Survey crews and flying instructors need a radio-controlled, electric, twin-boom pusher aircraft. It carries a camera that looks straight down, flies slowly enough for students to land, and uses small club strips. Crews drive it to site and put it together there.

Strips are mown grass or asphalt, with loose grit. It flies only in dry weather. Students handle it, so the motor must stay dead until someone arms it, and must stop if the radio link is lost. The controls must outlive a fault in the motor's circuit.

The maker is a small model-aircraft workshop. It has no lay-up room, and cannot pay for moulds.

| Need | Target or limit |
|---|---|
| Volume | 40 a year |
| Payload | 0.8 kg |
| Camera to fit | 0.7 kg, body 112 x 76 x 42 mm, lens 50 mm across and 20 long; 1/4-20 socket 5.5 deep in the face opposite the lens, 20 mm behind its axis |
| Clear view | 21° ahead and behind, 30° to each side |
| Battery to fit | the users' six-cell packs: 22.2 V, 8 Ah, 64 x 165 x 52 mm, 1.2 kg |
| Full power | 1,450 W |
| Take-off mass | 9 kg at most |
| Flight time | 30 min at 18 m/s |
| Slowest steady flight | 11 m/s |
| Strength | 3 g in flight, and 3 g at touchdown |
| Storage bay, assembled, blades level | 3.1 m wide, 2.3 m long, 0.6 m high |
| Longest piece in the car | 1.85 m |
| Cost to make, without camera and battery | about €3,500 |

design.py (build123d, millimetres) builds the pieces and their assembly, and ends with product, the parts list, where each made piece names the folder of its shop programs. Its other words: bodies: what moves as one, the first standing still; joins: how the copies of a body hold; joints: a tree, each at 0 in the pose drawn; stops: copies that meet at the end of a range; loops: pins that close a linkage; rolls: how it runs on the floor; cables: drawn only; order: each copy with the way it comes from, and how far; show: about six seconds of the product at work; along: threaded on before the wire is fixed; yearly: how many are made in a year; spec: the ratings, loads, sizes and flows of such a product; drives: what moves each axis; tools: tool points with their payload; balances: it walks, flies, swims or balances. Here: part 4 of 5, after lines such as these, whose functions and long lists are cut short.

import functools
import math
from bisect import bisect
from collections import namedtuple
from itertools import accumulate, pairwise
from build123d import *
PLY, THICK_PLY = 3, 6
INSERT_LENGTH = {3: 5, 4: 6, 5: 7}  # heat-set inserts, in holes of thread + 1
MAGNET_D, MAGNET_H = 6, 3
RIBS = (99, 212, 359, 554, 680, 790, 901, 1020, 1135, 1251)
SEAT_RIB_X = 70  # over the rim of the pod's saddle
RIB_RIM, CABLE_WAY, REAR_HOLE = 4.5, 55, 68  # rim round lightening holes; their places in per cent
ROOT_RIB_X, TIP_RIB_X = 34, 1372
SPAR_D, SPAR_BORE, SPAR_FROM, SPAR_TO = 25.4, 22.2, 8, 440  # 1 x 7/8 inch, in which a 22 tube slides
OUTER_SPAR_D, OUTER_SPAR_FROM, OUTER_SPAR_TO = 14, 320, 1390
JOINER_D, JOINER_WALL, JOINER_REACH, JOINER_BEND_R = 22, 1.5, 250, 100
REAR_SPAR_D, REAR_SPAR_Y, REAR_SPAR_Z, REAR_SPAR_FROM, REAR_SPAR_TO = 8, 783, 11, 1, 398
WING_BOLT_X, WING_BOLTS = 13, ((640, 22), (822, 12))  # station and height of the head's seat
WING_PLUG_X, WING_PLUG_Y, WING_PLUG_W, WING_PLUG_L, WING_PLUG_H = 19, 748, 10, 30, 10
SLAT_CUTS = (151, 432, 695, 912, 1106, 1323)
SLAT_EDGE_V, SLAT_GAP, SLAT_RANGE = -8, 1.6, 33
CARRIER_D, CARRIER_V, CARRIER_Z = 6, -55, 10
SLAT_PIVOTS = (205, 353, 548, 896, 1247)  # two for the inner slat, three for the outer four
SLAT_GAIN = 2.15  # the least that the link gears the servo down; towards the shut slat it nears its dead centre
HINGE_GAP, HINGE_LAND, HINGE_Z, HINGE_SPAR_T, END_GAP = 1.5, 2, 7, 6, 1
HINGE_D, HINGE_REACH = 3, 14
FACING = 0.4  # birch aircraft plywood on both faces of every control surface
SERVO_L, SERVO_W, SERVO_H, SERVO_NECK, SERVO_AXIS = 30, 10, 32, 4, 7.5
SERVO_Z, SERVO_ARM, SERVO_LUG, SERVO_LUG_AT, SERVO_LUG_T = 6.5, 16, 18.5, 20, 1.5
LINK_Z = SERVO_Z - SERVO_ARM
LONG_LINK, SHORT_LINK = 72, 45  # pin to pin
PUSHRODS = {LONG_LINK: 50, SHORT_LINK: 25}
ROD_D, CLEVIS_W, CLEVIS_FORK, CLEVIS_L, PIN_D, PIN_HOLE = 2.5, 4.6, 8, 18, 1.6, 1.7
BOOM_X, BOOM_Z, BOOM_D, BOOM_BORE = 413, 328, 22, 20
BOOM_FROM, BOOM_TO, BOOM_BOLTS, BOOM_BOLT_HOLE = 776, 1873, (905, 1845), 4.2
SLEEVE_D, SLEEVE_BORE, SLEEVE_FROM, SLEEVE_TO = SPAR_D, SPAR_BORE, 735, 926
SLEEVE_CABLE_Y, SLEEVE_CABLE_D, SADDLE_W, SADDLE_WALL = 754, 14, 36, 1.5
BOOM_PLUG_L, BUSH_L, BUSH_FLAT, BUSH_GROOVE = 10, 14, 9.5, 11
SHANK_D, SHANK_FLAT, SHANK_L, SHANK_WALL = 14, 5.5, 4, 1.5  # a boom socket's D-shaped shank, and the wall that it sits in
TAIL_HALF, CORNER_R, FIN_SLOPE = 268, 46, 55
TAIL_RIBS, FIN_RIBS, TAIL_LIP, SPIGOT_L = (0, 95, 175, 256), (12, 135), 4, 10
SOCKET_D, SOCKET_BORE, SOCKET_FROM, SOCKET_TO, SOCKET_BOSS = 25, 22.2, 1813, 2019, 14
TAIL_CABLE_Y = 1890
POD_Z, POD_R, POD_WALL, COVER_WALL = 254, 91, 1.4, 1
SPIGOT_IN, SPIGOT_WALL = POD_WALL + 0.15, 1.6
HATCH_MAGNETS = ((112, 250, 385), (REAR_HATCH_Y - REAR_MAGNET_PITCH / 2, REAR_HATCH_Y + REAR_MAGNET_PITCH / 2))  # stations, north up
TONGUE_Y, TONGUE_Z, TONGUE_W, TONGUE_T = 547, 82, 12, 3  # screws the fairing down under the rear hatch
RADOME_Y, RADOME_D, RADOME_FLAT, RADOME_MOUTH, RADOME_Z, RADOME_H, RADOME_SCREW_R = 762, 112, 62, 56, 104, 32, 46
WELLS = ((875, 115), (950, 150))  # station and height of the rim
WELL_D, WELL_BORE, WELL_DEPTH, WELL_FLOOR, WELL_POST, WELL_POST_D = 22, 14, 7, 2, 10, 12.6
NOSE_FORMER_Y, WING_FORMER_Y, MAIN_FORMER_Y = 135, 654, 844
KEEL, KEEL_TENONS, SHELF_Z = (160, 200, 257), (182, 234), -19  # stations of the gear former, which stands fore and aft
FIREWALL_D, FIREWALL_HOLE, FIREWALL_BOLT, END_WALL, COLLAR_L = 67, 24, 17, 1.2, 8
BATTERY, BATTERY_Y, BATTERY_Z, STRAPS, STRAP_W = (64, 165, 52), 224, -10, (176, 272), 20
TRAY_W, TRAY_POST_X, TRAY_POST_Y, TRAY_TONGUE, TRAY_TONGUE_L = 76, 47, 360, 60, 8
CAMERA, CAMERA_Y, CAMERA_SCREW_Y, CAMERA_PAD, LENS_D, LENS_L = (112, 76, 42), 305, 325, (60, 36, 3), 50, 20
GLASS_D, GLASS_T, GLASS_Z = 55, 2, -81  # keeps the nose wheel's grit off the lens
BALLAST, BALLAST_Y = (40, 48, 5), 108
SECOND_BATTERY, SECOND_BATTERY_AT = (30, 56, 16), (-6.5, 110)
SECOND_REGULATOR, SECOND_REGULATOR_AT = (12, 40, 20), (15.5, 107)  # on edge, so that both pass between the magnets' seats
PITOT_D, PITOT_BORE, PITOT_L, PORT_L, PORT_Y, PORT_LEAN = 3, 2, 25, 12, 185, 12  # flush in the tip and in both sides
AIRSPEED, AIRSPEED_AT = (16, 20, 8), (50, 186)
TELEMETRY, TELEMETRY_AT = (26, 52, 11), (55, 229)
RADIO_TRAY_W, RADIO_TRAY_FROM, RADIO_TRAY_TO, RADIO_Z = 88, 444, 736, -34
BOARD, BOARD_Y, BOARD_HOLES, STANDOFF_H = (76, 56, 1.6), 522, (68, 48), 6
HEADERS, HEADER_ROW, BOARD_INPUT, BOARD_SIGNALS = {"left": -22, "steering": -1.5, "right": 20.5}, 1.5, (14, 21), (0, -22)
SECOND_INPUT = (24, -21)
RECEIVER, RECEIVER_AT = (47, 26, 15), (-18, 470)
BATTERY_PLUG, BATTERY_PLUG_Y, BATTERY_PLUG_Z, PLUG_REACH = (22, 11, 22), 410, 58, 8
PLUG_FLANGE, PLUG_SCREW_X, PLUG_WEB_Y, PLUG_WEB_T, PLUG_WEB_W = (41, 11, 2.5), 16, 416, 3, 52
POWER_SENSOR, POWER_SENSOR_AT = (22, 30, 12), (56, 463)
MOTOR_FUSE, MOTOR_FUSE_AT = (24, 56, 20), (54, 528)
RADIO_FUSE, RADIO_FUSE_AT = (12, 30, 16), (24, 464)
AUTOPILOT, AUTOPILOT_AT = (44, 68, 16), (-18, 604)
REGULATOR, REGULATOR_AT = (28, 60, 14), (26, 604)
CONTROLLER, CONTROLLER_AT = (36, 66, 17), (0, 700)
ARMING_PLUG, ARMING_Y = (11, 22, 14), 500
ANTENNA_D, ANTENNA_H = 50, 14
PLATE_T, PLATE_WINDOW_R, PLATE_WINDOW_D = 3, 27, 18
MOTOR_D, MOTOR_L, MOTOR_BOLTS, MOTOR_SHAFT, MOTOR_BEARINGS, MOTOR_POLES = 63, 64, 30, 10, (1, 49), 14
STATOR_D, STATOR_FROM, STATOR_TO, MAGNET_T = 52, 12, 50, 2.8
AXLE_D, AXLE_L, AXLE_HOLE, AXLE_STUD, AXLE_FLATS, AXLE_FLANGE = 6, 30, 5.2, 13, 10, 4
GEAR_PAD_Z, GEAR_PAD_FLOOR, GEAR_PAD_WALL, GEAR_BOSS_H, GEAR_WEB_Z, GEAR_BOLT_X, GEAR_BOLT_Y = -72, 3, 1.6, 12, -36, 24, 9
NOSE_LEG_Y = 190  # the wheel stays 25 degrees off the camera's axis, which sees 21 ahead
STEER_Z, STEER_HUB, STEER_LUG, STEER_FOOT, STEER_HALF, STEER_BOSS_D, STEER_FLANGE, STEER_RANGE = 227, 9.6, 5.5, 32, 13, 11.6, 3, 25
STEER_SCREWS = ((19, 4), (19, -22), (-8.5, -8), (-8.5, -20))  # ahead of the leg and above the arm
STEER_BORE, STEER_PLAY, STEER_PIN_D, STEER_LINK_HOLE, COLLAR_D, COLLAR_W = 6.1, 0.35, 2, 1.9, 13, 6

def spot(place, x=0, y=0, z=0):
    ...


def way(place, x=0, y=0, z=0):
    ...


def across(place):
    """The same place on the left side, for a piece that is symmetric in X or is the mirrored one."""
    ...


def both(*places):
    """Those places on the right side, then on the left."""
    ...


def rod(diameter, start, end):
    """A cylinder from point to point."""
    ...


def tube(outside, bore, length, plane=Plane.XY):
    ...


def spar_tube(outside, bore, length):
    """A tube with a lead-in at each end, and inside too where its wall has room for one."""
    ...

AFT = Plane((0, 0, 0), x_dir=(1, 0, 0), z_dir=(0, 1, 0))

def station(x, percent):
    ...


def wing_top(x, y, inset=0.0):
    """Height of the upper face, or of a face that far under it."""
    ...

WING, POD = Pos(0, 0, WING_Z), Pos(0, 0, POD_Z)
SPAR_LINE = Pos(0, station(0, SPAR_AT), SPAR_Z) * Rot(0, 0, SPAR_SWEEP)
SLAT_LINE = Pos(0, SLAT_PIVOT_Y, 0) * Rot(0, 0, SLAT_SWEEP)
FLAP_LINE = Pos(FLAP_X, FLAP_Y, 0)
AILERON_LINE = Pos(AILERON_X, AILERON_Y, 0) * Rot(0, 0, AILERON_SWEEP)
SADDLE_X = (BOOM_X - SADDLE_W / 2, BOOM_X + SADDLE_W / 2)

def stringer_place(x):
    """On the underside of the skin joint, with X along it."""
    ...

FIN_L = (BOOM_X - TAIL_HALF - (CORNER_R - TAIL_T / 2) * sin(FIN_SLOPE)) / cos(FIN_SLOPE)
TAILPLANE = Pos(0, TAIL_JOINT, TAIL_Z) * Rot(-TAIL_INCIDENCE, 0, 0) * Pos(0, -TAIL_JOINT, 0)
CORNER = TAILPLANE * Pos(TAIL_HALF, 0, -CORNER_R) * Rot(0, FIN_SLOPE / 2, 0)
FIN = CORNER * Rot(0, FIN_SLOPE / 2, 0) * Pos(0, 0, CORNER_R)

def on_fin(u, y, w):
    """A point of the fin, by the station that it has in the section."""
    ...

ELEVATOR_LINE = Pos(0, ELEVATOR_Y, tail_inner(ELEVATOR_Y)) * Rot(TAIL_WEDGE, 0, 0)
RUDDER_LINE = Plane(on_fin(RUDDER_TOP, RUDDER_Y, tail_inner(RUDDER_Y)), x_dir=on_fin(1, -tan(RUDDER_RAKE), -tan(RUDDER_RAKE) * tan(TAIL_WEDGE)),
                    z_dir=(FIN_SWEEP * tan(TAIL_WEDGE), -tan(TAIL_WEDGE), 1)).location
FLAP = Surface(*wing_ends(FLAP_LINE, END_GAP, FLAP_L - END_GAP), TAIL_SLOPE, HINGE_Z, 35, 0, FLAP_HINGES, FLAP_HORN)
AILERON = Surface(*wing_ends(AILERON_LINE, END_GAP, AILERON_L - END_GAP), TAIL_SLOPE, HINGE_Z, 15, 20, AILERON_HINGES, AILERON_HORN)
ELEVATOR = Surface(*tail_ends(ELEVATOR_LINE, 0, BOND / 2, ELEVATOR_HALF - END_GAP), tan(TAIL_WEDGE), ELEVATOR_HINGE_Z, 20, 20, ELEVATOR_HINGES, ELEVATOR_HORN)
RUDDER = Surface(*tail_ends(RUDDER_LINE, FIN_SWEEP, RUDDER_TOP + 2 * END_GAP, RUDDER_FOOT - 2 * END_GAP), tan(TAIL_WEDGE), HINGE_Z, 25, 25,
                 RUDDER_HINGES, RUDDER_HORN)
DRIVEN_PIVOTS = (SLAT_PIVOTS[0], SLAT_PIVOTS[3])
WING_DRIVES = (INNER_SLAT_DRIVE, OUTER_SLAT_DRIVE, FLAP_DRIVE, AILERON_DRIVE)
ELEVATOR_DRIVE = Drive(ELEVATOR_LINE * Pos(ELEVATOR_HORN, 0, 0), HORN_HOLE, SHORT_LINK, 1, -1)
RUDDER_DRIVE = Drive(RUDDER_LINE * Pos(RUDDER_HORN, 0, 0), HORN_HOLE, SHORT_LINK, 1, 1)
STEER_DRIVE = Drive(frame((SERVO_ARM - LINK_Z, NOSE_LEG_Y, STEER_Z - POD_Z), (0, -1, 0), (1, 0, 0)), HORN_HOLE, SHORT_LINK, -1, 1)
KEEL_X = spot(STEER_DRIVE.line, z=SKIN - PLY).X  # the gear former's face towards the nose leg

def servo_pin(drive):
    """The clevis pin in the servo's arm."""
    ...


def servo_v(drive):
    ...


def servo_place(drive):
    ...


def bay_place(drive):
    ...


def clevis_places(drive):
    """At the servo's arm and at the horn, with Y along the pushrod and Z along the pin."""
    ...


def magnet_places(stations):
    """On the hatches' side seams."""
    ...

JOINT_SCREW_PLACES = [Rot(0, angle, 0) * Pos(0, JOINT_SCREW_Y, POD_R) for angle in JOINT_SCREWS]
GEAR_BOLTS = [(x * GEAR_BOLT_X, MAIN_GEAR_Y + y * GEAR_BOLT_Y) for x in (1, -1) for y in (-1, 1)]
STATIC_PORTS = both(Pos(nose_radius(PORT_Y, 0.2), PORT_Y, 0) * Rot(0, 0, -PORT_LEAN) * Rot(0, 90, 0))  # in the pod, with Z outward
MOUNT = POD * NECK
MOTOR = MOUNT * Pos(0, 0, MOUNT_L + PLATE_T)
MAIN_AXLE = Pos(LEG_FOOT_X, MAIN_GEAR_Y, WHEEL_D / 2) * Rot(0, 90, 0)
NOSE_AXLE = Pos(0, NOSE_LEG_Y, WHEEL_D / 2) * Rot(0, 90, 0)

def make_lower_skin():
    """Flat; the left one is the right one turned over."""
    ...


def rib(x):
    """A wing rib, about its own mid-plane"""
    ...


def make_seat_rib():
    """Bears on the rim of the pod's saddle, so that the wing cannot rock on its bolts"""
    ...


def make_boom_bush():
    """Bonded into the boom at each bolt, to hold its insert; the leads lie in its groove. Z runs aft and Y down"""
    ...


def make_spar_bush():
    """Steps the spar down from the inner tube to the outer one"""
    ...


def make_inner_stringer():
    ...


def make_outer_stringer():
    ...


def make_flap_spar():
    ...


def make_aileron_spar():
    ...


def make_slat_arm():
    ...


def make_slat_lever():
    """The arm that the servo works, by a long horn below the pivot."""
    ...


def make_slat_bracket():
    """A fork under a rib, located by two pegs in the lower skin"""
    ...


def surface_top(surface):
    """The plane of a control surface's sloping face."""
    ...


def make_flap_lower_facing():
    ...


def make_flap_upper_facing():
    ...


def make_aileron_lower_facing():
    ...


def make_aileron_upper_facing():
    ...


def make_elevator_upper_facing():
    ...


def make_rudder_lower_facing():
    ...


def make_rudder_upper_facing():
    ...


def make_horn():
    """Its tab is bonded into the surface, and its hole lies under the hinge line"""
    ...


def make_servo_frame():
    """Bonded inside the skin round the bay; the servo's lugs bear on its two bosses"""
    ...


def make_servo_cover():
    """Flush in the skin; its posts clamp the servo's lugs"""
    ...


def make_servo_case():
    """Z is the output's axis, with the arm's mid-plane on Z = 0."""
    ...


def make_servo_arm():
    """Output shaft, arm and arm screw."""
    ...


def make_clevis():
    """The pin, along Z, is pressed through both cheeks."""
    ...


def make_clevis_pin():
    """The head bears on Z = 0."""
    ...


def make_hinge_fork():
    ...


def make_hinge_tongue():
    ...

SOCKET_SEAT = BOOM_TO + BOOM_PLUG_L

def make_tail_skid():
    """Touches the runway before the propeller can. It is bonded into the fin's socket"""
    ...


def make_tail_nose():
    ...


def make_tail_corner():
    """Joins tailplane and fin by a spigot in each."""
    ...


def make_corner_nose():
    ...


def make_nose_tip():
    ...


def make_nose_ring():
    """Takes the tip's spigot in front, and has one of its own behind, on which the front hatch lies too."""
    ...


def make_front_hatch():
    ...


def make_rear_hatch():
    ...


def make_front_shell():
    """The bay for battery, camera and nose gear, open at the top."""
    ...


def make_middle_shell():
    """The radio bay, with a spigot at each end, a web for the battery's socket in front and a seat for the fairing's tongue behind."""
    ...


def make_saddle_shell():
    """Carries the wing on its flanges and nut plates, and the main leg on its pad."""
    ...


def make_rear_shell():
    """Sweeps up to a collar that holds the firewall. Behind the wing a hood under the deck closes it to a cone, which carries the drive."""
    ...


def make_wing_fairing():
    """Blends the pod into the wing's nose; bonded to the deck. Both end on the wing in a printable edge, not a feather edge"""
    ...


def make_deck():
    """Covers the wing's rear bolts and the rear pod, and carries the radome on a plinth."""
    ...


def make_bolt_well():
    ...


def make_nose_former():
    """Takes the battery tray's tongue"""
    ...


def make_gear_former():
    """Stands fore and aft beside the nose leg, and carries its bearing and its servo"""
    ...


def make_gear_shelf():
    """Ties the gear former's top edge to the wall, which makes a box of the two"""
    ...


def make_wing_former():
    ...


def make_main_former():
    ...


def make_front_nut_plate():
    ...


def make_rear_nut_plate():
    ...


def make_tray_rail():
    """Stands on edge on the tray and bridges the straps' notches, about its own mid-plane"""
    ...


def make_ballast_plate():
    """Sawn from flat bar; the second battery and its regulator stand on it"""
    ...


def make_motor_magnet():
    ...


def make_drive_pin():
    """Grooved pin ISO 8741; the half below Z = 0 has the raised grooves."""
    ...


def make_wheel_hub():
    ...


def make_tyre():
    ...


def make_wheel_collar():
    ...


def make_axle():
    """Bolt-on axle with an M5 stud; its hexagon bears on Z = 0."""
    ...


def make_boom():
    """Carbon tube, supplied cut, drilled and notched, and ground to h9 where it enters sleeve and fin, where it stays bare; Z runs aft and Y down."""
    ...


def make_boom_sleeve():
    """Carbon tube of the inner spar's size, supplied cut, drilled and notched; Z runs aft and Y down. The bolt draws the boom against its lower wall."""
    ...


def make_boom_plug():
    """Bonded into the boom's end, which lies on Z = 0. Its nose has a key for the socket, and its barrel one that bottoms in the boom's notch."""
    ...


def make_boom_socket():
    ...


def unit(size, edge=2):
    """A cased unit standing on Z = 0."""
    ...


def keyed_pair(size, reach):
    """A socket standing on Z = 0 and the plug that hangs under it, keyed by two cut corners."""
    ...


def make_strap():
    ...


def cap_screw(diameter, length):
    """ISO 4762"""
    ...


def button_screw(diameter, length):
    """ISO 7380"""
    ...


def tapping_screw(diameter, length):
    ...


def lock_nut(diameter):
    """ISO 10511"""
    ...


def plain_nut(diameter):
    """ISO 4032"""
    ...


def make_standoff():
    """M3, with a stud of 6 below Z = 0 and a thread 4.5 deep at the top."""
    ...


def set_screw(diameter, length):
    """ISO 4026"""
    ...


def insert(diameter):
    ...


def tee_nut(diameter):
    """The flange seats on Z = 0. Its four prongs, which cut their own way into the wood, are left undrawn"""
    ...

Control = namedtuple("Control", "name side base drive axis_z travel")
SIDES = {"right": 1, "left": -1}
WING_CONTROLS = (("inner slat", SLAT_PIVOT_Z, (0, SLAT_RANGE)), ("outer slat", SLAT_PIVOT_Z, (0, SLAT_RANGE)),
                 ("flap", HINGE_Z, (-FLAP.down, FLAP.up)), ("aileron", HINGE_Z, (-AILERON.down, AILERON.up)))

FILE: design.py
CONTROLS = [*(Control(f"{hand} {name}", side, WING, drive, z, travel)
              for hand, side in SIDES.items() for drive, (name, z, travel) in zip(WING_DRIVES, WING_CONTROLS)),
            Control("steering", 1, POD, STEER_DRIVE, LINK_Z - SERVO_ARM, (-STEER_RANGE, STEER_RANGE)),
            Control("elevator", 1, TAILPLANE, ELEVATOR_DRIVE, ELEVATOR.axis_z, (-ELEVATOR.down, ELEVATOR.up)),
            *(Control(f"{hand} rudder", side, FIN, RUDDER_DRIVE, RUDDER.axis_z, (-RUDDER.down, RUDDER.up)) for hand, side in SIDES.items())]
FRAMED = CONTROLS[:9]  # the tail's servo frames are part of its panels
HORNED = [control for control in CONTROLS if control.name.endswith(("flap", "aileron", "elevator", "rudder"))]
LONG_LINKED, SHORT_LINKED = ([control for control in CONTROLS if control.drive.length == length] for length in (LONG_LINK, SHORT_LINK))


def sided(side, place):
    return place if side > 0 else across(place)


def placed(control, place):
    return sided(control.side, control.base * place)


def hinge_spar_places(line):
    """The left spar is the right one turned end for end."""
    right = WING * line * Pos(0, -(HINGE_GAP + HINGE_SPAR_T) / 2, 0)
    return right, across(right) * Rot(0, 0, 180)


def facing_places(surface, line):
    """Of the lower facings, and of the upper ones; each left one is the right one turned over."""
    right = [line * place for place in (Pos(0, 0, FACING / 2), surface_top(surface).offset(-FACING / 2).location)]
    return [(place, across(place) * Rot(0, 180, 0)) for place in right]


def pushrod_place(control):
    length = control.drive.length
    return placed(control, clevis_places(control.drive)[0]) * Pos(0, (length - PUSHRODS[length]) / 2, 0) * Rot(90, 0, 0)


# Each hinge: its place, its body, and the copies that its fork and its tongue are bonded into
HINGES = [(sided(side, line * Pos(s, 0, surface.axis_z)), body, fixed, f"{hand.title()} {name}-1")
          for number, (hand, side) in enumerate(SIDES.items(), 1)
          for name, line, surface, body, fixed in (("flap", WING * FLAP_LINE, FLAP, f"{hand} flap", f"Flap spar-{number}"),
                                                   ("aileron", WING * AILERON_LINE, AILERON, f"{hand} aileron", f"Aileron spar-{number}"),
                                                   ("elevator", TAILPLANE * ELEVATOR_LINE, ELEVATOR, "elevator", f"{hand.title()} tailplane-1"),
                                                   ("rudder", FIN * RUDDER_LINE, RUDDER, f"{hand} rudder", f"{hand.title()} fin-1"))
          for s in surface.hinges]
OUTWARD, TURNED_OVER, FORWARD = Rot(0, 90, 0), Rot(180, 0, 0), Rot(90, 0, 0)  # Z along +X, -Z and -Y
SLAT_PIVOT_PLACES = both(*[WING * SLAT_LINE * Pos(s, 0, 0) for s in SLAT_PIVOTS])
SLAT_LEVER_PLACES, SLAT_ARM_PLACES = (both(*[WING * SLAT_LINE * Pos(s, 0, 0) for s in SLAT_PIVOTS if (s in DRIVEN_PIVOTS) == driven])
                                      for driven in (True, False))
FLAP_FACINGS, AILERON_FACINGS = facing_places(FLAP, WING * FLAP_LINE), facing_places(AILERON, WING * AILERON_LINE)
ELEVATOR_FACINGS, RUDDER_FACINGS = facing_places(ELEVATOR, TAILPLANE * ELEVATOR_LINE), facing_places(RUDDER, FIN * RUDDER_LINE)
CARRIERS = [(start + SLAT_GAP / 2, end - SLAT_GAP / 2) for start, end in (SLAT_CUTS[:2], (SLAT_CUTS[1], SLAT_CUTS[-1]))]

CLEVISES = [placed(control, place) for control in CONTROLS for place in clevis_places(control.drive)]
BOOMS = both(Pos(BOOM_X, BOOM_FROM, BOOM_Z) * AFT.location)
BOOM_ENDS = [end for boom in BOOMS for end in (boom, boom * Pos(0, 0, BOOM_TO - BOOM_FROM) * Rot(0, 180, 0))]
BOOM_BUSHES = both(*[Pos(BOOM_X, y, BOOM_Z) * AFT.location for y in BOOM_BOLTS])
SLEEVE_BOLTS, FIN_BOLTS = (both(Pos(BOOM_X, y, BOOM_Z - drop) * TURNED_OVER) for y, drop in zip(BOOM_BOLTS, (SLEEVE_D / 2, SOCKET_BOSS)))
WING_PLUGS = both(WING * Pos(WING_PLUG_X, WING_PLUG_Y, 0))
MAGNET_SEATS = [POD * place for stations in HATCH_MAGNETS for place in magnet_places(stations)]
TRAY_POSTS = both(POD * Pos(TRAY_POST_X, TRAY_POST_Y, BATTERY_Z - PLY))
RADIO, PLINTH = POD * Pos(0, 0, RADIO_Z), POD * Pos(0, RADOME_Y, RADOME_Z)
BOARD_PLACE = RADIO * Pos(0, BOARD_Y, STANDOFF_H)
SHELF, TONGUE = POD * Pos(0, 0, SHELF_Z + PLY), POD * Pos(0, TONGUE_Y, TONGUE_Z)
CAMERA_TOP = POD * Pos(0, 0, BATTERY_Z - PLY - CAMERA_PAD[2])
BALLAST_TOP = POD * Pos(0, 0, BALLAST[2])
BATTERY_SOCKET = POD * Pos(0, BATTERY_PLUG_Y, BATTERY_PLUG_Z) * AFT.location
PLUG_SEATS = both(POD * Pos(PLUG_SCREW_X, PLUG_WEB_Y, BATTERY_PLUG_Z) * FORWARD)
ARMING_SOCKET = POD * Pos(0, ARMING_Y, -POD_R)
FIREWALL = MOUNT * Pos(0, 0, -END_WALL - THICK_PLY)
GEAR_SEATS = [POD * Pos(x, y, GEAR_PAD_Z) * TURNED_OVER for x, y in GEAR_BOLTS]
STEERING = Pos(0, NOSE_LEG_Y, STEER_Z) * Rot(0, 0, -90)
STEER_SEATS = [STEERING * Pos(ahead, KEEL_X, z) * FORWARD for ahead, z in STEER_SCREWS]
WHEELS = [*both(MAIN_AXLE * Pos(0, 0, AXLE_FLANGE + AXLE_L / 2)), NOSE_AXLE]
COLLARS = [wheel * Pos(0, 0, side * (AXLE_L + COLLAR_W) / 2) for wheel, side in ((NOSE_AXLE, 1), (NOSE_AXLE, -1), (WHEELS[0], 1), (WHEELS[1], 1))]


# ---------------------------------------------------------------- The product
PAINT = "#d0d0d0 paint"
LEFT_AND_RIGHT = [hand.title() for hand in SIDES]
SKINS = ("cove", "front skin", "inner rear skin", "outer rear skin")
MOTOR_NAME = "brushless outrunner motor 6364, 190 KV, 22.2 V, 1500 W, 80 A, shaft 10"
SERVO_NAME = "digital wing servo 30 x 10 x 35, metal gears, 6 V, 1.2 A, 0.9 N m"
HINGE_NAME = "pinned nylon hinge point 3 x 28"
WHEEL_NAME = "foam wheel 100 x 28, bore 6, plain bearing"


def made(material, finish, *names):
    return {name: {"folder": name.lower().replace(" ", "_"), "material": material, "finish": finish} for name in names}


def standard(size, *names):
    return {name: {"bought": size} for name in names}


def locked(size, *names):
    """Screws that would shake loose have a patch of thread locker."""
    return standard(f"{size} with locking patch", *names)


def bought(name, material, finish, grams, **more):
    return {"bought": name, "material": material, "finish": finish, "grams": grams, **more}


def carbon_tube(outside, bore, length, finish="black plastic", state="cut to length"):
    grams = round(1.55e-3 * math.pi * (outside ** 2 - bore ** 2) / 4 * length, 1)
    return bought(f"roll-wrapped carbon fibre tube {outside} x {bore} x {length:.0f}, {state}", "carbon fibre", finish, grams)


def thread(diameter, pitch, start, end, male=False):
    return {"male": male, "d": diameter, "pitch": pitch, "from": list(start), "to": list(end)}


def handed(*names):
    return [f"{hand} {name}" for name in names for hand in LEFT_AND_RIGHT]


def copies(name, *numbers):
    return [f"{name}-{number}" for number in numbers]


def first(name, count):
    return copies(name, *range(1, count + 1))


def xyz(vector):
    return [round(value, 4) for value in vector]


def joined(how, copy, *others):
    return [[copy, other, how] for other in others]


def put(what, direction=None, travel=30):
    step = {"put": [what] if isinstance(what, str) else list(what)}
    return {**step, "from": xyz(direction), "travel": travel} if direction else step


def built(name, steps, direction, travel):
    """A group that is put together aside, and then goes in."""
    return [{"group": name, "steps": steps}, put(f"@{name}", direction, travel)]


ABOVE, BELOW, FRONT, BEHIND = (0, 0, 1), (0, 0, -1), (0, -1, 0), (0, 1, 0)
CONTROL = {control.name: control for control in CONTROLS}
FRONT_MAGNETS, REAR_MAGNETS = range(1, 2 * len(HATCH_MAGNETS[0]) + 1), range(2 * len(HATCH_MAGNETS[0]) + 1, len(MAGNET_SEATS) + 1)


def number_of(control):
    return CONTROLS.index(control) + 1


def pair_of(name, control):
    return copies(name, 2 * number_of(control) - 1, 2 * number_of(control))


def pushrod_of(control):
    name, kin = ("Long pushrod", LONG_LINKED) if control in LONG_LINKED else ("Short pushrod", SHORT_LINKED)
    return f"{name}-{kin.index(control) + 1}"


def hinges_of(body):
    return [number for number, hinge in enumerate(HINGES, 1) if hinge[1] == body]


def slat_arms(hand, outer):
    """The lever, then the plain arms."""
    plain, left = [s for s in SLAT_PIVOTS if s not in DRIVEN_PIVOTS], hand == "left"
    numbers = [k for k, s in enumerate(plain, 1 + len(plain) * left) if (s > SLAT_CUTS[1]) == outer]
    return [f"Slat lever-{1 + outer + 2 * left}", *copies("Slat arm", *numbers)]


def slat_stop(hand, outer):
    bracket = SLAT_PIVOTS.index(DRIVEN_PIVOTS[outer]) + 1 + len(SLAT_PIVOTS) * (hand == "left")
    return {"joint": f"{hand} {'outer' if outer else 'inner'} slat", "at": SLAT_RANGE, "between": [slat_arms(hand, outer)[0], f"Slat bracket-{bracket}"]}


def facings(control):
    """The lower facing of a control surface, then its upper ones."""
    kind, n = control.name.split()[-1].title(), 1 if control.side > 0 else 2
    return [f"{kind} lower facing-{n}", *copies(f"{kind} upper facing", *((1, 2) if control.name == "elevator" else [n]))]


def cores(control):
    return ["Right elevator-1", "Left elevator-1"] if control.name == "elevator" else [f"{control.name.capitalize()}-1"]


def slat_panels(hand, outer):
    return [f"{hand.title()} slat {k}-1" for k in (range(2, len(SLAT_CUTS)) if outer else [1])]


def moving_copies(control):
    """What turns with a controlled axis."""
    hand, _, name = control.name.partition(" ")
    if control.name == "steering":
        return ["Nose leg-1", "Steering arm-1", "Steering pin-1", *first("Wheel collar", 2), *first("Collar screw", 2)]
    if name.endswith("slat"):
        carrier = f"{name.capitalize()} carrier-{1 if control.side > 0 else 2}"
        return [*slat_panels(hand, name == "outer slat"), *slat_arms(hand, name == "outer slat"), carrier]
    joiner = ["Elevator joiner-1"] * (control.name == "elevator")
    return [*cores(control), *facings(control), *joiner, f"Horn-{HORNED.index(control) + 1}", *copies("Hinge tongue", *hinges_of(control.name))]


def control_bodies(control):
    return {control.name: moving_copies(control), f"{control.name} servo": [f"Servo arm-{number_of(control)}"],
            f"{control.name} link": [pushrod_of(control), *pair_of("Clevis", control), *pair_of("Jam nut", control), *pair_of("Clevis pin", control)]}


def hinge(name, on, at, axis, **more):
    return {"name": name, "type": "hinge", "on": on, "moves": name, "at": xyz(at), "axis": xyz(axis), **more}


def control_joints(control):
    """Surface, servo arm and pushrod make a four-bar link."""
    line, v = placed(control, control.drive.line), servo_v(control.drive)
    return [hinge(control.name, "airframe", spot(line, z=control.axis_z), way(line, 1), range=list(control.travel)),
            hinge(f"{control.name} servo", "airframe", spot(line, 0, v, SERVO_Z), way(line, 1)),
            hinge(f"{control.name} link", f"{control.name} servo", spot(line, *servo_pin(control.drive)), way(line, 1))]


def control_loop(control):
    line = placed(control, control.drive.line)
    return {"between": [f"{control.name} link", control.name], "at": xyz(spot(line, 0, *control.drive.horn)), "axis": xyz(way(line, 1))}


def servo_gain(control):
    """Degrees of the servo to one of a slat, where they are fewest; the other links are close to one to one."""
    return SLAT_GAIN if control.name.endswith("slat") else 1


def control_drive(control):
    """A third of the servo's 0.9 N m is for steady use."""
    number, gain, slow = number_of(control), servo_gain(control), control.name.endswith(("slat", "flap"))
    return {"joint": control.name, "by": [f"Servo-{number}", f"Servo arm-{number}"], "rated": round(0.3 * gain, 2), "peak": round(0.85 * gain, 2),
            "speed": 35 if slow else 400}


def servo_steps(control):
    number, bay = number_of(control), placed(control, bay_place(control.drive))
    link, out = CLEVISES[2 * number - 2], way(bay, z=-1)
    square = way(link, 1) * math.copysign(1, way(link, 1).dot(out))
    pushrod, pins = [put(pushrod_of(control))], pair_of("Clevis pin", control)
    for nut, clevis, end in zip(pair_of("Jam nut", control), pair_of("Clevis", control), (-1, 1)):
        pushrod += [put(nut, way(link, y=end)), put(clevis, way(link, y=end))]
    if control.name == "steering":  # the arm is pinned to its clevis before it goes between the bearing lugs
        pushrod += [put("Steering arm-1", out), put(pins.pop(), way(link, z=1), 8)]
    return [put([f"Servo-{number}", f"Servo arm-{number}"], out), put(f"Servo cover-{number}", out), put(pair_of("Cover screw", control), out),
            *built(f"{control.name} pushrod", pushrod, square, 30), put(pins, way(link, z=1), 8)]


def surface_steps(control):
    line, (lower, *uppers) = placed(control, control.drive.line), facings(control)
    steps = [put(cores(control)[0])]
    if control.name == "elevator":
        steps += [put("Elevator joiner-1", (-1, 0, 0)), put("Left elevator-1", (-1, 0, 0))]
    steps += [put(lower, way(line, z=-1)), *(put(upper, way(line, z=1)) for upper in uppers)]
    steps += [put([f"Hinge fork-{k}", f"Hinge tongue-{k}"], way(line, y=-1)) for k in hinges_of(control.name)]
    steps += [put(f"Horn-{HORNED.index(control) + 1}", way(line, z=-1))]
    group, straight = built(f"{control.name} with hinges", steps, way(line, y=1), 120)
    sideways = {"put": straight["put"], "path": [xyz(way(line, y=HINGE_REACH + 3)), xyz(way(line, z=60))]}  # past the fin's socket
    return [group, sideways if control.name.endswith("rudder") else straight]


def surface_joins(control):
    lower, *uppers = facings(control)
    return [*joined("glue", f"Horn-{HORNED.index(control) + 1}", cores(control)[0], lower),
            *(join for core, upper in zip(cores(control), uppers) for join in joined("glue", core, lower, upper))]


def slat_steps(hand, outer):
    control = CONTROL[f"{hand} {'outer' if outer else 'inner'} slat"]
    line, carrier = placed(control, control.drive.line), moving_copies(control)[-1]
    outward, arms = way(line, control.side), slat_arms(hand, outer)
    start = put(slat_panels(hand, outer))
    return built(f"{control.name} with arms", [start, put(arms, BELOW), put(carrier, outward, 900)], way(line, y=-1), 90)


def wing_joins(hand, n):
    name = hand.title()
    ribs = [f"Rib {k}-{n}" for k in range(1, len(RIBS) + 1)]
    root, saddle, tip = (f"{name} {part}-1" for part in ("root rib", "boom saddle", "wing tip"))
    inner, outer = [root, f"Seat rib-{n}", *ribs[:3], saddle], [*ribs[3:], tip]
    frames = [f"Servo frame-{number_of(control)}" for control in CONTROLS if control.base is WING and control.side == SIDES[hand]]
    brackets = copies("Slat bracket", *range(1 + (n - 1) * len(SLAT_PIVOTS), 1 + n * len(SLAT_PIVOTS)))
    return [*joined("glue", f"Lower skin-{n}", *inner, *outer, *frames, *brackets, f"Flap spar-{n}", f"Aileron spar-{n}"),
            *joined("glue", f"Inner spar-{n}", *inner, f"Spar bush-{n}"), *joined("glue", f"Outer spar-{n}", *outer, f"Spar bush-{n}"),
            *joined("glue", f"Rear spar-{n}", *inner), *joined("glue", saddle, f"Boom sleeve-{n}", f"Boom socket-{2 * n - 1}"),
            *joined("glue", f"Inner stringer-{n}", f"{name} front skin-1", f"{name} inner rear skin-1"),
            *joined("glue", f"Outer stringer-{n}", f"{name} front skin-1", f"{name} outer rear skin-1"),
            *joined("glue", f"{name} cove-1", *ribs[1:], f"Lower skin-{n}", f"{name} front skin-1"), *joined("glue", f"{name} front skin-1", *inner, *outer),
            *joined("glue", f"{name} inner rear skin-1", *inner, f"Flap spar-{n}"),
            *joined("glue", f"{name} outer rear skin-1", saddle, *outer, f"Aileron spar-{n}"),
            *joined("glue", f"Wing socket-{n}", root), *joined("press", f"Wing plug-{n}", f"Wing socket-{n}"),
            *joined("glue", f"Inner slat carrier-{n}", *slat_panels(hand, False), *slat_arms(hand, False)),
            *joined("glue", f"Outer slat carrier-{n}", *slat_panels(hand, True), *slat_arms(hand, True)),
            *joined("glue", f"Boom-{n}", *copies("Boom plug", 2 * n - 1, 2 * n), *copies("Boom bush", 2 * n - 1, 2 * n)),
            *([f"Boom bush-{k}", f"Boom insert-{k}", "press"] for k in (2 * n - 1, 2 * n))]


def wing_steps(hand, n):
    name, side = hand.title(), SIDES[hand]
    controls = [control for control in CONTROLS if control.base is WING and control.side == side]
    pivots = range(1 + (n - 1) * len(SLAT_PIVOTS), 1 + n * len(SLAT_PIVOTS))
    outward, pivot_way = way(sided(side, SPAR_LINE), side), way(sided(side, SLAT_LINE), 1)
    spar = [put(f"Inner spar-{n}"), put(f"Spar bush-{n}", outward, 130), put(f"Outer spar-{n}", outward, 130)]
    return [put(f"Lower skin-{n}"), put([f"{name} {part}-1" for part in ("root rib", "boom saddle", "wing tip")], ABOVE, 50),
            put([f"Servo frame-{number_of(control)}" for control in controls], ABOVE, 50), put([f"Flap spar-{n}", f"Aileron spar-{n}"], ABOVE, 50),
            put([f"Seat rib-{n}", *(f"Rib {k}-{n}" for k in range(1, len(RIBS) + 1))], ABOVE, 50),
            *built(f"{hand} spar", spar, -outward, OUTER_SPAR_TO + 10),
            put(f"Rear spar-{n}", (-side, 0, 0), REAR_SPAR_TO + 10), put(f"Boom socket-{2 * n - 1}", BEHIND, 130), put(f"Boom sleeve-{n}", BEHIND, 160),
            put(f"Wing socket-{n}", BELOW), put([f"Inner stringer-{n}", f"Outer stringer-{n}"], way(sided(side, stringer_place(BOOM_X)), z=1)),
            put(f"{name} cove-1", way(sided(side, SLAT_LINE), y=-1), 60),
            *(put(f"{name} {skin}-1", ABOVE, 50) for skin in SKINS[1:]), put(copies("Slat bracket", *pivots), BELOW),
            *slat_steps(hand, False), *slat_steps(hand, True), put(copies("Slat pivot screw", *pivots), pivot_way, 15),
            put(copies("Slat pivot nut", *pivots), -pivot_way, 8), *surface_steps(controls[2]), *surface_steps(controls[3]),
            *(step for control in controls for step in servo_steps(control)), put(f"Wing plug-{n}", BELOW)]


def boom_steps(hand, n):
    """Each bush is pushed in from its own end of the boom."""
    steps = [put(f"Boom-{n}")]
    for k, end, travel in ((2 * n - 1, FRONT, BOOM_BOLTS[0] - BOOM_FROM), (2 * n, BEHIND, BOOM_TO - BOOM_BOLTS[1])):
        steps += built(f"boom bush {k}", [put(f"Boom bush-{k}"), put(f"Boom insert-{k}", BELOW)], end, travel + BUSH_L)
        steps.append(put(f"Boom plug-{k}", end))
    return built(f"{hand} boom", steps, BEHIND, 170)


def tail_joins(hand, n):
    plane, fin = f"{hand.title()} tailplane-1", f"{hand.title()} fin-1"
    return [*joined("glue", plane, "Tail spar-1", f"Tail nose-{n}", f"Tail corner-{n}"), *joined("glue", f"Tail corner-{n}", f"Corner nose-{n}", fin),
            *joined("glue", fin, f"{hand.title()} fin nose-1", f"Boom socket-{2 * n}", f"Tail skid-{n}"),
            *joined("glue", f"{hand.title()} elevator-1", "Elevator joiner-1")]


def fin_steps(hand, n):
    name, side, rudder = hand.title(), SIDES[hand], CONTROL[f"{hand} rudder"]
    return [put(f"Tail corner-{n}", (side, 0, 0)), put(f"{name} fin-1", way(sided(side, FIN), side)), put(f"Corner nose-{n}", TAIL_FRONT),
            put(f"{name} fin nose-1", TAIL_FRONT, 50), put(f"Boom socket-{2 * n}", FRONT, 90), put(f"Tail skid-{n}", BELOW),
            *surface_steps(rudder), *servo_steps(rudder)]


TAIL_FRONT = way(TAILPLANE, y=-1)
TAIL_STEPS = [put("Right tailplane-1"), put("Tail spar-1", (-1, 0, 0), TAIL_HALF), put("Left tailplane-1", (-1, 0, 0), TAIL_HALF),
              put("Tail nose-1", TAIL_FRONT), put("Tail nose-2", TAIL_FRONT), *surface_steps(CONTROL["elevator"]), *servo_steps(CONTROL["elevator"]),
              *fin_steps("right", 1), *fin_steps("left", 2)]
WING_STEPS = [*wing_steps("right", 1), put("Wing joiner-1", way(SPAR_LINE, -1), JOINER_REACH + 10),
              *built("left wing", wing_steps("left", 2), way(across(SPAR_LINE), -1), JOINER_REACH + 10)]
SHELF_UNITS = ["Airspeed sensor-1", "Telemetry radio-1"]
STEERING_STEPS = [put("Gear former-1"), put("Steering block-1", (-1, 0, 0)), put(first("Block screw", 4), (-1, 0, 0)), put(first("Block nut", 4), (1, 0, 0)),
                  put(f"Servo frame-{number_of(CONTROL['steering'])}", (1, 0, 0)), *servo_steps(CONTROL["steering"]), put("Gear shelf-1", ABOVE),
                  put(SHELF_UNITS, ABOVE)]
NOSE_WHEEL_STEPS = [put("Nose leg-1"), put("Wheel collar-1", (-1, 0, 0), 50), put("Collar screw-1", BEHIND), put(["Wheel hub-3", "Tyre-3"], (-1, 0, 0), 50),
                    put("Wheel collar-2", (-1, 0, 0)), put("Collar screw-2", BEHIND)]
FRONT_STEPS = [put("Front shell-1"), put("Nose ring-1", FRONT), put("Nose tip-1", FRONT), put("Pitot tube-1", FRONT),
               {"put": ["Nose former-1"], "path": [[0, 200 - NOSE_FORMER_Y, 0], [0, 0, 2 * POD_R]]},
               *(put(f"Static port-{n}", way(port, z=1)) for n, port in enumerate(STATIC_PORTS, 1)), put("Camera window-1", ABOVE, 2 * POD_R),
               put("Ballast plate-1", ABOVE, 2 * POD_R), put("Second regulator-1", ABOVE, 2 * POD_R),
               put(first("Tray insert", 2), ABOVE, 100), put(copies("Shell magnet", *FRONT_MAGNETS), ABOVE),
               {"group": "steering", "steps": STEERING_STEPS}, {"put": ["@steering"], "path": [[-28, 0, 0], [0, 0, 2 * POD_R]]},
               *built("nose wheel", NOSE_WHEEL_STEPS, BELOW, 90), put("Steering pin-1", BEHIND, 16)]
REAR_STEPS = [put("Rear shell-1"), {"group": "firewall", "steps": [put("Firewall-1"), put(first("Firewall tee nut", 4), FRONT)]},
              {"put": ["@firewall"], "path": [[0, 0.5 - COLLAR_L, 0], [0, -42, -37], [0, -60, -41], [0, -55, 0]]}, put(first("Deck insert", 2), ABOVE)]
RADIO_UNITS = ["Receiver-1", "Autopilot-1", "Regulator-1", "Speed controller-1", "Power sensor-1", "Motor fuse-1", "Radio fuse-1"]
RADIO_STEPS = [put("Radio tray-1"), put(first("Board standoff", 4), ABOVE), put(first("Board nut", 4), BELOW), put(RADIO_UNITS, ABOVE),
               put("Servo board-1", ABOVE), put(first("Board screw", 4), ABOVE)]
MOTOR_FIXED = ["Motor base-1", "Motor stator-1", *first("Motor bearing outer ring", 2)]
MOTOR_TURNING = ["Motor bell-1", "Motor clip-1", *first("Motor bearing inner ring", 2), *first("Motor magnet", MOTOR_POLES)]
MOTOR_STEPS = [put("Motor plate-1"), put(MOTOR_FIXED + MOTOR_TURNING, BEHIND), put(first("Motor screw", 4), FRONT),
               *built("adapter", [put("Propeller adapter-1"), put(first("Drive pin", 2), BEHIND)], BEHIND, 30), put(first("Adapter screw", 4), BEHIND)]
MAIN_GEAR_STEPS = [put("Main leg-1"), *(step for n, side in enumerate(SIDES.values(), 1) for step in (
    put(f"Axle-{n}", (side, 0, 0)), put(f"Axle nut-{n}", (-side, 0, 0), 15), put([f"Wheel hub-{n}", f"Tyre-{n}"], (side, 0, 0), 45),
    put(f"Wheel collar-{n + 2}", (side, 0, 0)), put(f"Collar screw-{n + 2}", BEHIND, 10)))]
SPINE_STEPS = [put("Deck-1"), put("Wing fairing-1", FRONT, 60), put("Satellite antenna-1", ABOVE), put("Radome-1", ABOVE, 40), put("Radome lid-1", ABOVE),
               put(first("Radome screw", 3), BELOW, 50), put(first("Bolt well", 2), ABOVE)]
PAYLOAD_STEPS = [put("Battery tray-1"), put(first("Tray rail", 2), ABOVE), put("Battery-1", ABOVE), {"put": first("Battery strap", 2), "in_place": "wound"},
                 put("Camera pad-1", BELOW), put("Camera-1", BELOW), put("Camera washer-1", ABOVE), put("Camera screw-1", ABOVE)]


CORE_D, POWER_D, LOOM_D, HOSE_D = 1.3, 5.8, 7, 4


def lead(diameter, colour, *points):
    return {"d": diameter, "finish": f"{colour} rubber", "through": [["airframe", xyz(point)] for point in points]}


def three_cores(points, square=lambda point: Vector(0, 0, 1)):
    """Ground, 6 V and pulses, side by side."""
    return [lead(CORE_D, colour, *[Vector(point) + square(point) * (k * CORE_D) for point in points])
            for k, colour in ((-1, "brown"), (0, "red"), (1, "orange"))]


def in_pod(*points):
    return [spot(POD, *point) for point in points]


def servo_lead_end(control):
    """Out of the far end of the case, and on over the frame's rim."""
    case, middle = placed(control, servo_place(control.drive)), SERVO_L / 2 - SERVO_AXIS
    inward = way(placed(control, control.drive.line), z=1)
    return [spot(case, 0, middle, -SERVO_NECK - SERVO_H - run) + inward * rise for run, rise in ((0, 2), (5, 2), (11, 5))]


def wing_leads(side):
    """From the root socket along the ribs' holes to each servo, and to the boom's socket for each servo in the tail."""
    def run(lane, until):
        points = [(WING_PLUG_X, WING_PLUG_Y + 4 * lane, WING_PLUG_H), (WING_PLUG_X + 3, WING_PLUG_Y + 4 * lane, 15), (ROOT_RIB_X, WING_PLUG_Y + 2 * lane, 18)]
        for x in sorted((SEAT_RIB_X, *RIBS, *SADDLE_X)):
            if x < until - 5:
                height = min(18, wing_top(x, station(x, CABLE_WAY)) - 9)
                points.append((x, (SLEEVE_CABLE_Y if x in SADDLE_X else station(x, CABLE_WAY)) + 1.8 * lane, height))
        return [spot(WING, side * x, y, z) for x, y, z in points]
    ends = [servo_lead_end(control)[::-1] for control in CONTROLS if control.base is WING and control.side == side]
    shank = BOOM_FROM - BOOM_PLUG_L - SHANK_L
    for x in (-1, 1)[:len(tail_controls(side))]:
        ends.append([Vector(side * (BOOM_X - 6), SLEEVE_CABLE_Y + 2.6 - x, BOOM_Z), Vector(side * (BOOM_X + 1.5 * x), shank - 3, BOOM_Z),
                     Vector(side * (BOOM_X + 1.5 * x), shank, BOOM_Z)])
    routes = [run(lane, abs(end[0].X)) + end for lane, end in zip((-2.5, -0.5, 0.5, -1.5, 2.5, 1.5), ends)]
    return [core for route in routes for core in three_cores(route)]


def tail_controls(side):
    """Those whose leads run through that side's boom, the rudder first."""
    return [control for control in CONTROLS[::-1] if control.side == side and control.name.endswith(("rudder", "elevator"))]


def tail_leads(side):
    """Through the boom and the grooves of its bushes, and from the fin's socket to the servos."""
    fin, leads = sided(side, FIN), []

    def square(point):
        return way(fin, z=1) if abs(point.X) > TAIL_HALF + 1 else Vector(ABOVE)
    for control, lane in zip(tail_controls(side), (-1, 1)):
        x, y = side * (BOOM_X - lane), TAIL_CABLE_Y + lane
        leads += three_cores([Vector(x, at, BOOM_Z + 4) for at in (BOOM_FROM + BOOM_PLUG_L, *BOOM_BOLTS, BOOM_TO - BOOM_PLUG_L)])
        rising = [(FIN_L - 6, y + 6, -9), (FIN_L - 18, y + 6, -8.5), (FIN_RIBS[1], y, -5.5)]
        rising += [(110, y, -3.3), (55, y, -3.3), (25, y, -5), (0, y, -5)] * (control.name == "elevator")
        points = [Vector(x, SOCKET_SEAT + SHANK_L, BOOM_Z), *(spot(fin, side * p.X, p.Y, p.Z) for p in (on_fin(*point) for point in rising))]
        if control.name == "elevator":
            points += [spot(CORNER, 0, TAIL_CABLE_Y, CORNER_R - 8), *[spot(TAILPLANE, u, TAIL_CABLE_Y, -8) for u in (TAIL_HALF, *TAIL_RIBS[:0:-1])]]
        leads += three_cores(points + servo_lead_end(control)[::-1], square)
    return leads


def face_of(size, at, end, x=0, floor=RADIO):
    """A point on the front (-1) or the rear (1) face of a unit, and one a little way off it."""
    return [spot(floor, at[0] + x, at[1] + end * (size[1] / 2 + run), size[2] / 2) for run in (0, 8)]


def header(x, y):
    """On a header of the servo board, and above it."""
    return [spot(BOARD_PLACE, x, y, BOARD[2] + z) for z in (0, 22)]


def wing_looms():
    """One to each wing plug, with a loop in the saddle: the wing lifts 150 clear before its plugs are unlatched."""
    loop = ((20, 753, 20), (24, 778, 8), (30, 812, 4), (48, 830, 6), (64, 808, 8), (68, 770, 8), (60, 725, 10), (40, 680, 14), (30, 640, 16), (24, 560, 16))
    return [lead(LOOM_D, "grey", spot(plug, z=-12), *in_pod(*[(side * x, y, z) for x, y, z in loop]), *header(HEADERS[hand], HEADER_ROW)[::-1])
            for plug, (hand, side) in zip(WING_PLUGS, SIDES.items())]


def power_leads():
    arming = [spot(ARMING_SOCKET, 0, y, ARMING_PLUG[2]) for y in (-5, 5)]
    plus, minus = (face_of(POWER_SENSOR, POWER_SENSOR_AT, 1, x)[0] for x in (-5, 5))
    leads = []
    for x, colour in ((-5, "red"), (5, "black")):
        rear = BATTERY_Y + BATTERY[1] / 2
        leads.append(lead(POWER_D, colour, *in_pod((x + 16, rear, 25), (x + 18, rear + 22, 24), (x + 24, 352, 20), (x + 10, 372, 44)),
                          spot(BATTERY_SOCKET, x, 0, -24), spot(BATTERY_SOCKET, x, 0, -12)))
        leads.append(lead(POWER_D, colour, spot(BATTERY_SOCKET, x, 0, BATTERY_PLUG[2]), *in_pod((x + 4, 450 - x, 55), (x + 28, 463, 38 + x), (x + 52, 463, 6)),
                          spot(RADIO, POWER_SENSOR_AT[0] + x, POWER_SENSOR_AT[1], POWER_SENSOR[2])))
    leads.append(lead(POWER_D, "red", plus, face_of(MOTOR_FUSE, MOTOR_FUSE_AT, -1)[0]))
    leads.append(lead(POWER_D, "red", *face_of(MOTOR_FUSE, MOTOR_FUSE_AT, 1), *in_pod((56, 578, -40), (44, 564, -56), (16, 530, -54), (2, 509, -60)),
                      arming[1]))
    leads.append(lead(POWER_D, "red", arming[0], *in_pod((6, 490, -58), (36, 500, -50), (62, 550, -46), (66, 596, -28), (44, 640, -16), (14, 648, -22)),
                      *face_of(CONTROLLER, CONTROLLER_AT, -1, 6)[::-1]))
    leads.append(lead(POWER_D, "black", minus, *in_pod((66, 492, -26), (72, 502, -22), (72, 552, -16), (48, 610, -8), (10, 638, -10)),
                      *face_of(CONTROLLER, CONTROLLER_AT, -1, -2)[::-1]))
    leads.append(lead(2, "red", plus + Vector(0, 0, 4), *in_pod((46, 488, -21), (34, 488, -22)), *face_of(RADIO_FUSE, RADIO_FUSE_AT, 1)[::-1]))
    leads.append(lead(2, "red", *face_of(RADIO_FUSE, RADIO_FUSE_AT, -1), *in_pod((34, 440, -14), (38, 470, -6), (38, 550, -4)),
                      *face_of(REGULATOR, REGULATOR_AT, -1, 5)[::-1]))
    leads.append(lead(2, "black", minus + Vector(0, 0, 4), *in_pod((58, 491, -14), (43, 504, -6), (41, 550, -6)),
                      *face_of(REGULATOR, REGULATOR_AT, -1, 9)[::-1]))
    for k, colour in enumerate(("red", "black")):
        leads.append(lead(2.5, colour, *face_of(REGULATOR, REGULATOR_AT, -1, -8 + 5 * k), *header(BOARD_INPUT[0] + 5 * k, BOARD_INPUT[1])[::-1]))
    for rise, colour in ((-2, "black"), (2, "red")):  # the second supply, from the nose to its own input
        source = [*face_of(SECOND_BATTERY, SECOND_BATTERY_AT, -1, 10, BALLAST_TOP),
                  *face_of(SECOND_REGULATOR, SECOND_REGULATOR_AT, -1, 0, BALLAST_TOP)[::-1]]
        output = [*face_of(SECOND_REGULATOR, SECOND_REGULATOR_AT, 1, 0, BALLAST_TOP),
                  *in_pod((40, 138, 13), (46, 152, 14), (50, 200, 14), (58, 280, 12), (63, 345, 10), (56, 390, 10), (34, 432, 12), (24, 465, 10))]
        leads.append(lead(2.5, colour, *[point + Vector(0, 0, rise) for point in source]))
        leads.append(lead(2.5, colour, *[point + Vector(0, 0, rise) for point in output], *header(SECOND_INPUT[0] + rise, SECOND_INPUT[1])[::-1]))
    for k, colour in ((-1, "red"), (0, "yellow"), (1, "black")):
        x, window = 6 * k, Rot(0, 0, -90 * k)
        leads.append(lead(POWER_D, colour, *face_of(CONTROLLER, CONTROLLER_AT, 1, x),
                          *in_pod((x, 790, -18), (x, MAIN_FORMER_Y, -2), (x, 900, 36), (x, 950, 86), (x, 978, 116)),
                          spot(MOUNT, x, 0, -14), spot(MOUNT, x, 0, 6),
                          *[spot(MOTOR * window, 0, PLATE_WINDOW_R - 4, z) for z in (-18, -PLATE_T, STATOR_FROM - 3.5)]))
    return leads


def nose_leads():
    """From the gear shelf and the steering servo, past the camera and aft to the autopilot and the servo board."""
    def aft(lane):
        return in_pod((66 + lane, 275, -6), (68 + lane, 335, -4), (60 + lane, 378, -4), (10, 402 + lane, -8), (-48 - lane, 440, -12), (-48 - lane, 540, -12))
    steering = servo_lead_end(CONTROL["steering"])[0]
    return [lead(2, "white", *face_of(AIRSPEED, AIRSPEED_AT, 1, 0, SHELF)[:1], *in_pod((50, 199, -8), (54, 208, -2), (62, 250, -1)), *aft(0),
                 *face_of(AUTOPILOT, AUTOPILOT_AT, -1, -12)[::-1]),
            lead(2, "white", *face_of(TELEMETRY, TELEMETRY_AT, 1, 8, SHELF), *aft(3), *face_of(AUTOPILOT, AUTOPILOT_AT, -1, -9)[::-1]),
            *three_cores([steering, steering + Vector(1, 4, -2.5), *in_pod((42, 246, -58), (66, 268, -38), (72, 300, -16), (72, 345, -8), (64, 385, -8),
                          (14, 430, -2), (0, 490, 4)), *header(HEADERS["steering"], HEADER_ROW)[::-1]], lambda point: Vector(1, 0, 0))]


def hoses():
    """From the pitot tube and from both static ports, which a tee joins, to the airspeed sensor"""
    pitot, static = (face_of(AIRSPEED, AIRSPEED_AT, -1, x, SHELF)[::-1] for x in (-3, 3))
    right, left = ([spot(POD * port, z=-PORT_L - run) for run in (0, 6)] for port in STATIC_PORTS)
    return [lead(HOSE_D, "clear", *in_pod((0, PITOT_L, 0), (0, 70, -6), (8, NOSE_FORMER_Y, -30), (34, 147, -28), (45, 156, -14)), *pitot),
            lead(HOSE_D, "clear", *right, *in_pod((48, 178, 4), (48, 166, 2), (52, 162, -8)), *static),
            lead(HOSE_D, "clear", *left, *in_pod((-45, 178, -12), (-34, 158, -22), (20, 151, -20), (44, 150, -18), (52, 158, -11)), *static)]


def signal_leads():
    """The antenna's lead has a plug under the deck, and a loop of 150 in the rear pod by which the deck lifts off."""
    antenna = ((-34, 670, -10), (-34, 780, -16), (-34, MAIN_FORMER_Y, -6), (-36, 890, 14), (-34, 930, 52), (-28, 952, 90), (-26, 936, 114), (-28, 905, 100),
               (-28, 880, 84), (-12, 830, 88), (0, RADOME_Y + 40, 94))
    return [lead(4, "white", *face_of(AUTOPILOT, AUTOPILOT_AT, -1, 6), *in_pod((-11, 554, -8), (-10, 530, 10)), *header(*BOARD_SIGNALS)[::-1]),
            lead(3, "white", *face_of(RECEIVER, RECEIVER_AT, 1, -16), *in_pod((-43, 500, -20), (-43, 548, -20)),
                 *face_of(AUTOPILOT, AUTOPILOT_AT, -1, -16)[::-1]),
            lead(3, "white", *face_of(AUTOPILOT, AUTOPILOT_AT, 1, 6), *face_of(CONTROLLER, CONTROLLER_AT, -1, -12)[::-1]),
            lead(2, "white", *face_of(POWER_SENSOR, POWER_SENSOR_AT, -1), *in_pod((30, 432, -8), (8, 470, 0), (4, 500, 16), (2, 556, 4)),
                 *face_of(AUTOPILOT, AUTOPILOT_AT, -1, 16)[::-1]),
            lead(2.5, "black", *face_of(AUTOPILOT, AUTOPILOT_AT, 1, -10), *in_pod(*antenna), spot(PLINTH, 0, RADOME_FLAT / 2 + 4, 2),
                 spot(PLINTH, 0, ANTENNA_D / 2, 6)),
            lead(2.5, "black", *face_of(AUTOPILOT, AUTOPILOT_AT, -1, -19), *in_pod((-54, 540, -22), (-54, 450, -22), (-40, 400, -32), (-22, 362, -36),
                 (-20, CAMERA_Y + CAMERA[1] / 2, -36)))]


def high_lift(slats, flaps):
    return {name: angle for hand in SIDES for name, angle in ((f"{hand} inner slat", slats), (f"{hand} outer slat", slats), (f"{hand} flap", -flaps))}


def stick(throw):
    """Ailerons, elevator, rudders and nose wheel, at full throw one way (1) or the other (-1)."""
    ailerons = {f"{hand} aileron": side * throw * (AILERON.up if side * throw > 0 else AILERON.down) for hand, side in SIDES.items()}
    rudders = {f"{hand} rudder": side * throw * RUDDER.up for hand, side in SIDES.items()}
    return {**ailerons, **rudders, "elevator": -throw * ELEVATOR.up, "steering": throw * STEER_RANGE}


if __name__ == "__main__":
    lower_skin, boom_sleeve, spar_bush = make_lower_skin(), make_boom_sleeve(), make_spar_bush()
    seat_rib, wing_ribs = make_seat_rib(), [rib(x) for x in RIBS]
    inner_stringer, outer_stringer, flap_spar, aileron_spar = make_inner_stringer(), make_outer_stringer(), make_flap_spar(), make_aileron_spar()
    inner_spar, outer_spar = spar_tube(SPAR_D, SPAR_BORE, SPAR_TO - SPAR_FROM), spar_tube(OUTER_SPAR_D, OUTER_SPAR_D - 2, OUTER_SPAR_TO - OUTER_SPAR_FROM)
    rear_spar = spar_tube(REAR_SPAR_D, REAR_SPAR_D - 2, REAR_SPAR_TO - REAR_SPAR_FROM)
    inner_carrier, outer_carrier = (spar_tube(CARRIER_D, CARRIER_D - 2, end - start) for start, end in CARRIERS)

    plain_arm, slat_lever, slat_bracket = make_slat_arm(), make_slat_lever(), make_slat_bracket()
    horn, fork, tongue = make_horn(), make_hinge_fork(), make_hinge_tongue()
    lower_facings = make_flap_lower_facing(), make_aileron_lower_facing(), make_rudder_lower_facing()
    upper_facings = make_flap_upper_facing(), make_aileron_upper_facing(), make_rudder_upper_facing(), make_elevator_upper_facing()
    servo, servo_arm, servo_frame, servo_cover, clevis = make_servo_case(), make_servo_arm(), make_servo_frame(), make_servo_cover(), make_clevis()
    long_rod, short_rod = (rod(ROD_D, (0, 0, -length), (0, 0, 0)) for length in PUSHRODS.values())
    boom, boom_bush, boom_plug, boom_socket = make_boom(), make_boom_bush(), make_boom_plug(), make_boom_socket()
    tail_nose, tail_corner, corner_nose, tail_skid = make_tail_nose(), make_tail_corner(), make_corner_nose(), make_tail_skid()
    wing_socket, wing_plug = keyed_pair((WING_PLUG_W, WING_PLUG_L, WING_PLUG_H), PLUG_REACH)
    battery_plug, tray_rail, static_port = keyed_pair(BATTERY_PLUG, PLUG_REACH)[1], make_tray_rail(), tube(PITOT_D, PITOT_BORE, PORT_L)
    arming_socket, arming_plug = keyed_pair(ARMING_PLUG, PLUG_REACH)
    magnet, motor_magnet, strap, bolt_well = rod(MAGNET_D, (0, 0, 0), (0, 0, MAGNET_H)), make_motor_magnet(), make_strap(), make_bolt_well()
    outer_ring, inner_ring, standoff, drive_pin = tube(19, 13, 5), tube(12.9, MOTOR_SHAFT, 5), make_standoff(), make_drive_pin()
    wheel_hub, tyre, axle, collar = make_wheel_hub(), make_tyre(), make_axle(), make_wheel_collar()
    caps = {size: cap_screw(*size) for size in ((3, 5), (3, 6), (3, 8), (3, 12), (4, 8), (4, 12), (5, 12), (5, 20), (5, 30))}
    buttons = {size: button_screw(*size) for size in ((3, 6), (4, 10), (4, 12))}
    cover_screw, radome_screw, grub = tapping_screw(2.2, 13), tapping_screw(2.9, 9.5), set_screw(3, 3)
    nuts, plain_nuts, inserts = {d: lock_nut(d) for d in (3, 5, 8)}, {d: plain_nut(d) for d in (ROD_D, 3)}, {d: insert(d) for d in INSERT_LENGTH}
    wing_nut, firewall_nut, clevis_pin = tee_nut(5), tee_nut(4), make_clevis_pin()
    assembly = Compound(children=[
        POD * make_saddle_shell(),  # Saddle shell-1
        POD * make_rear_shell(),  # Rear shell-1
        POD * make_middle_shell(),  # Middle shell-1
        POD * make_front_shell(),  # Front shell-1
        POD * make_nose_ring(),  # Nose ring-1
        POD * make_nose_tip(),  # Nose tip-1
        POD * AFT.location * tube(PITOT_D, PITOT_BORE, PITOT_L),  # Pitot tube-1
        *[POD * port * Pos(0, 0, -PORT_L) * static_port for port in STATIC_PORTS],  # Static port
        POD * Pos(0, CAMERA_Y, GLASS_Z) * rod(GLASS_D, (0, 0, 0), (0, 0, GLASS_T)),  # Camera window-1
        POD * make_front_hatch(),  # Front hatch-1
        POD * make_rear_hatch(),  # Rear hatch-1
        *[seat * Pos(0, 0, -MAGNET_H) * magnet for seat in MAGNET_SEATS],  # Shell magnet
        *[seat * magnet for seat in MAGNET_SEATS],  # Hatch magnet
        *[POD * place * Pos(0, 0, -SPIGOT_IN) * inserts[3] for place in JOINT_SCREW_PLACES],  # Shell insert
        *[POD * place * buttons[3, 6] for place in JOINT_SCREW_PLACES],  # Shell screw
        POD * make_nose_former(),  # Nose former-1
        POD * Pos(0, BALLAST_Y, 0) * make_ballast_plate(),  # Ballast plate-1
        BALLAST_TOP * Pos(*SECOND_REGULATOR_AT) * unit(SECOND_REGULATOR),  # Second regulator-1
        BALLAST_TOP * Pos(*SECOND_BATTERY_AT) * unit(SECOND_BATTERY, 4),  # Second battery-1
        POD * make_gear_former(),  # Gear former-1
        POD * make_gear_shelf(),  # Gear shelf-1
        POD * make_wing_former(),  # Wing former-1
        POD * make_main_former(),  # Main former-1
        POD * make_front_nut_plate(),  # Front nut plate-1
        POD * make_rear_nut_plate(),  # Rear nut plate-1
        *[place * wing_nut for y, _ in WING_BOLTS for place in both(WING * Pos(WING_BOLT_X, y, -THICK_PLY) * TURNED_OVER)],  # Saddle tee nut
        *[place * caps[5, 30] for place in both(WING * Pos(WING_BOLT_X, *WING_BOLTS[0]))],  # Front wing bolt
        *[place * caps[5, 20] for place in both(WING * Pos(WING_BOLT_X, *WING_BOLTS[1]))],  # Rear wing bolt
        POD * make_wing_fairing(),  # Wing fairing-1
        TONGUE * inserts[3],  # Fairing insert-1
        TONGUE * Pos(0, 0, TONGUE_T) * caps[3, 8],  # Fairing screw-1
        POD * make_deck(),  # Deck-1
        *[POD * Pos(0, y, rim) * bolt_well for y, rim in WELLS],  # Bolt well
        *[POD * Pos(0, y, rim + 2 - WELL_DEPTH) * caps[5, 12] for y, rim in WELLS],  # Deck bolt
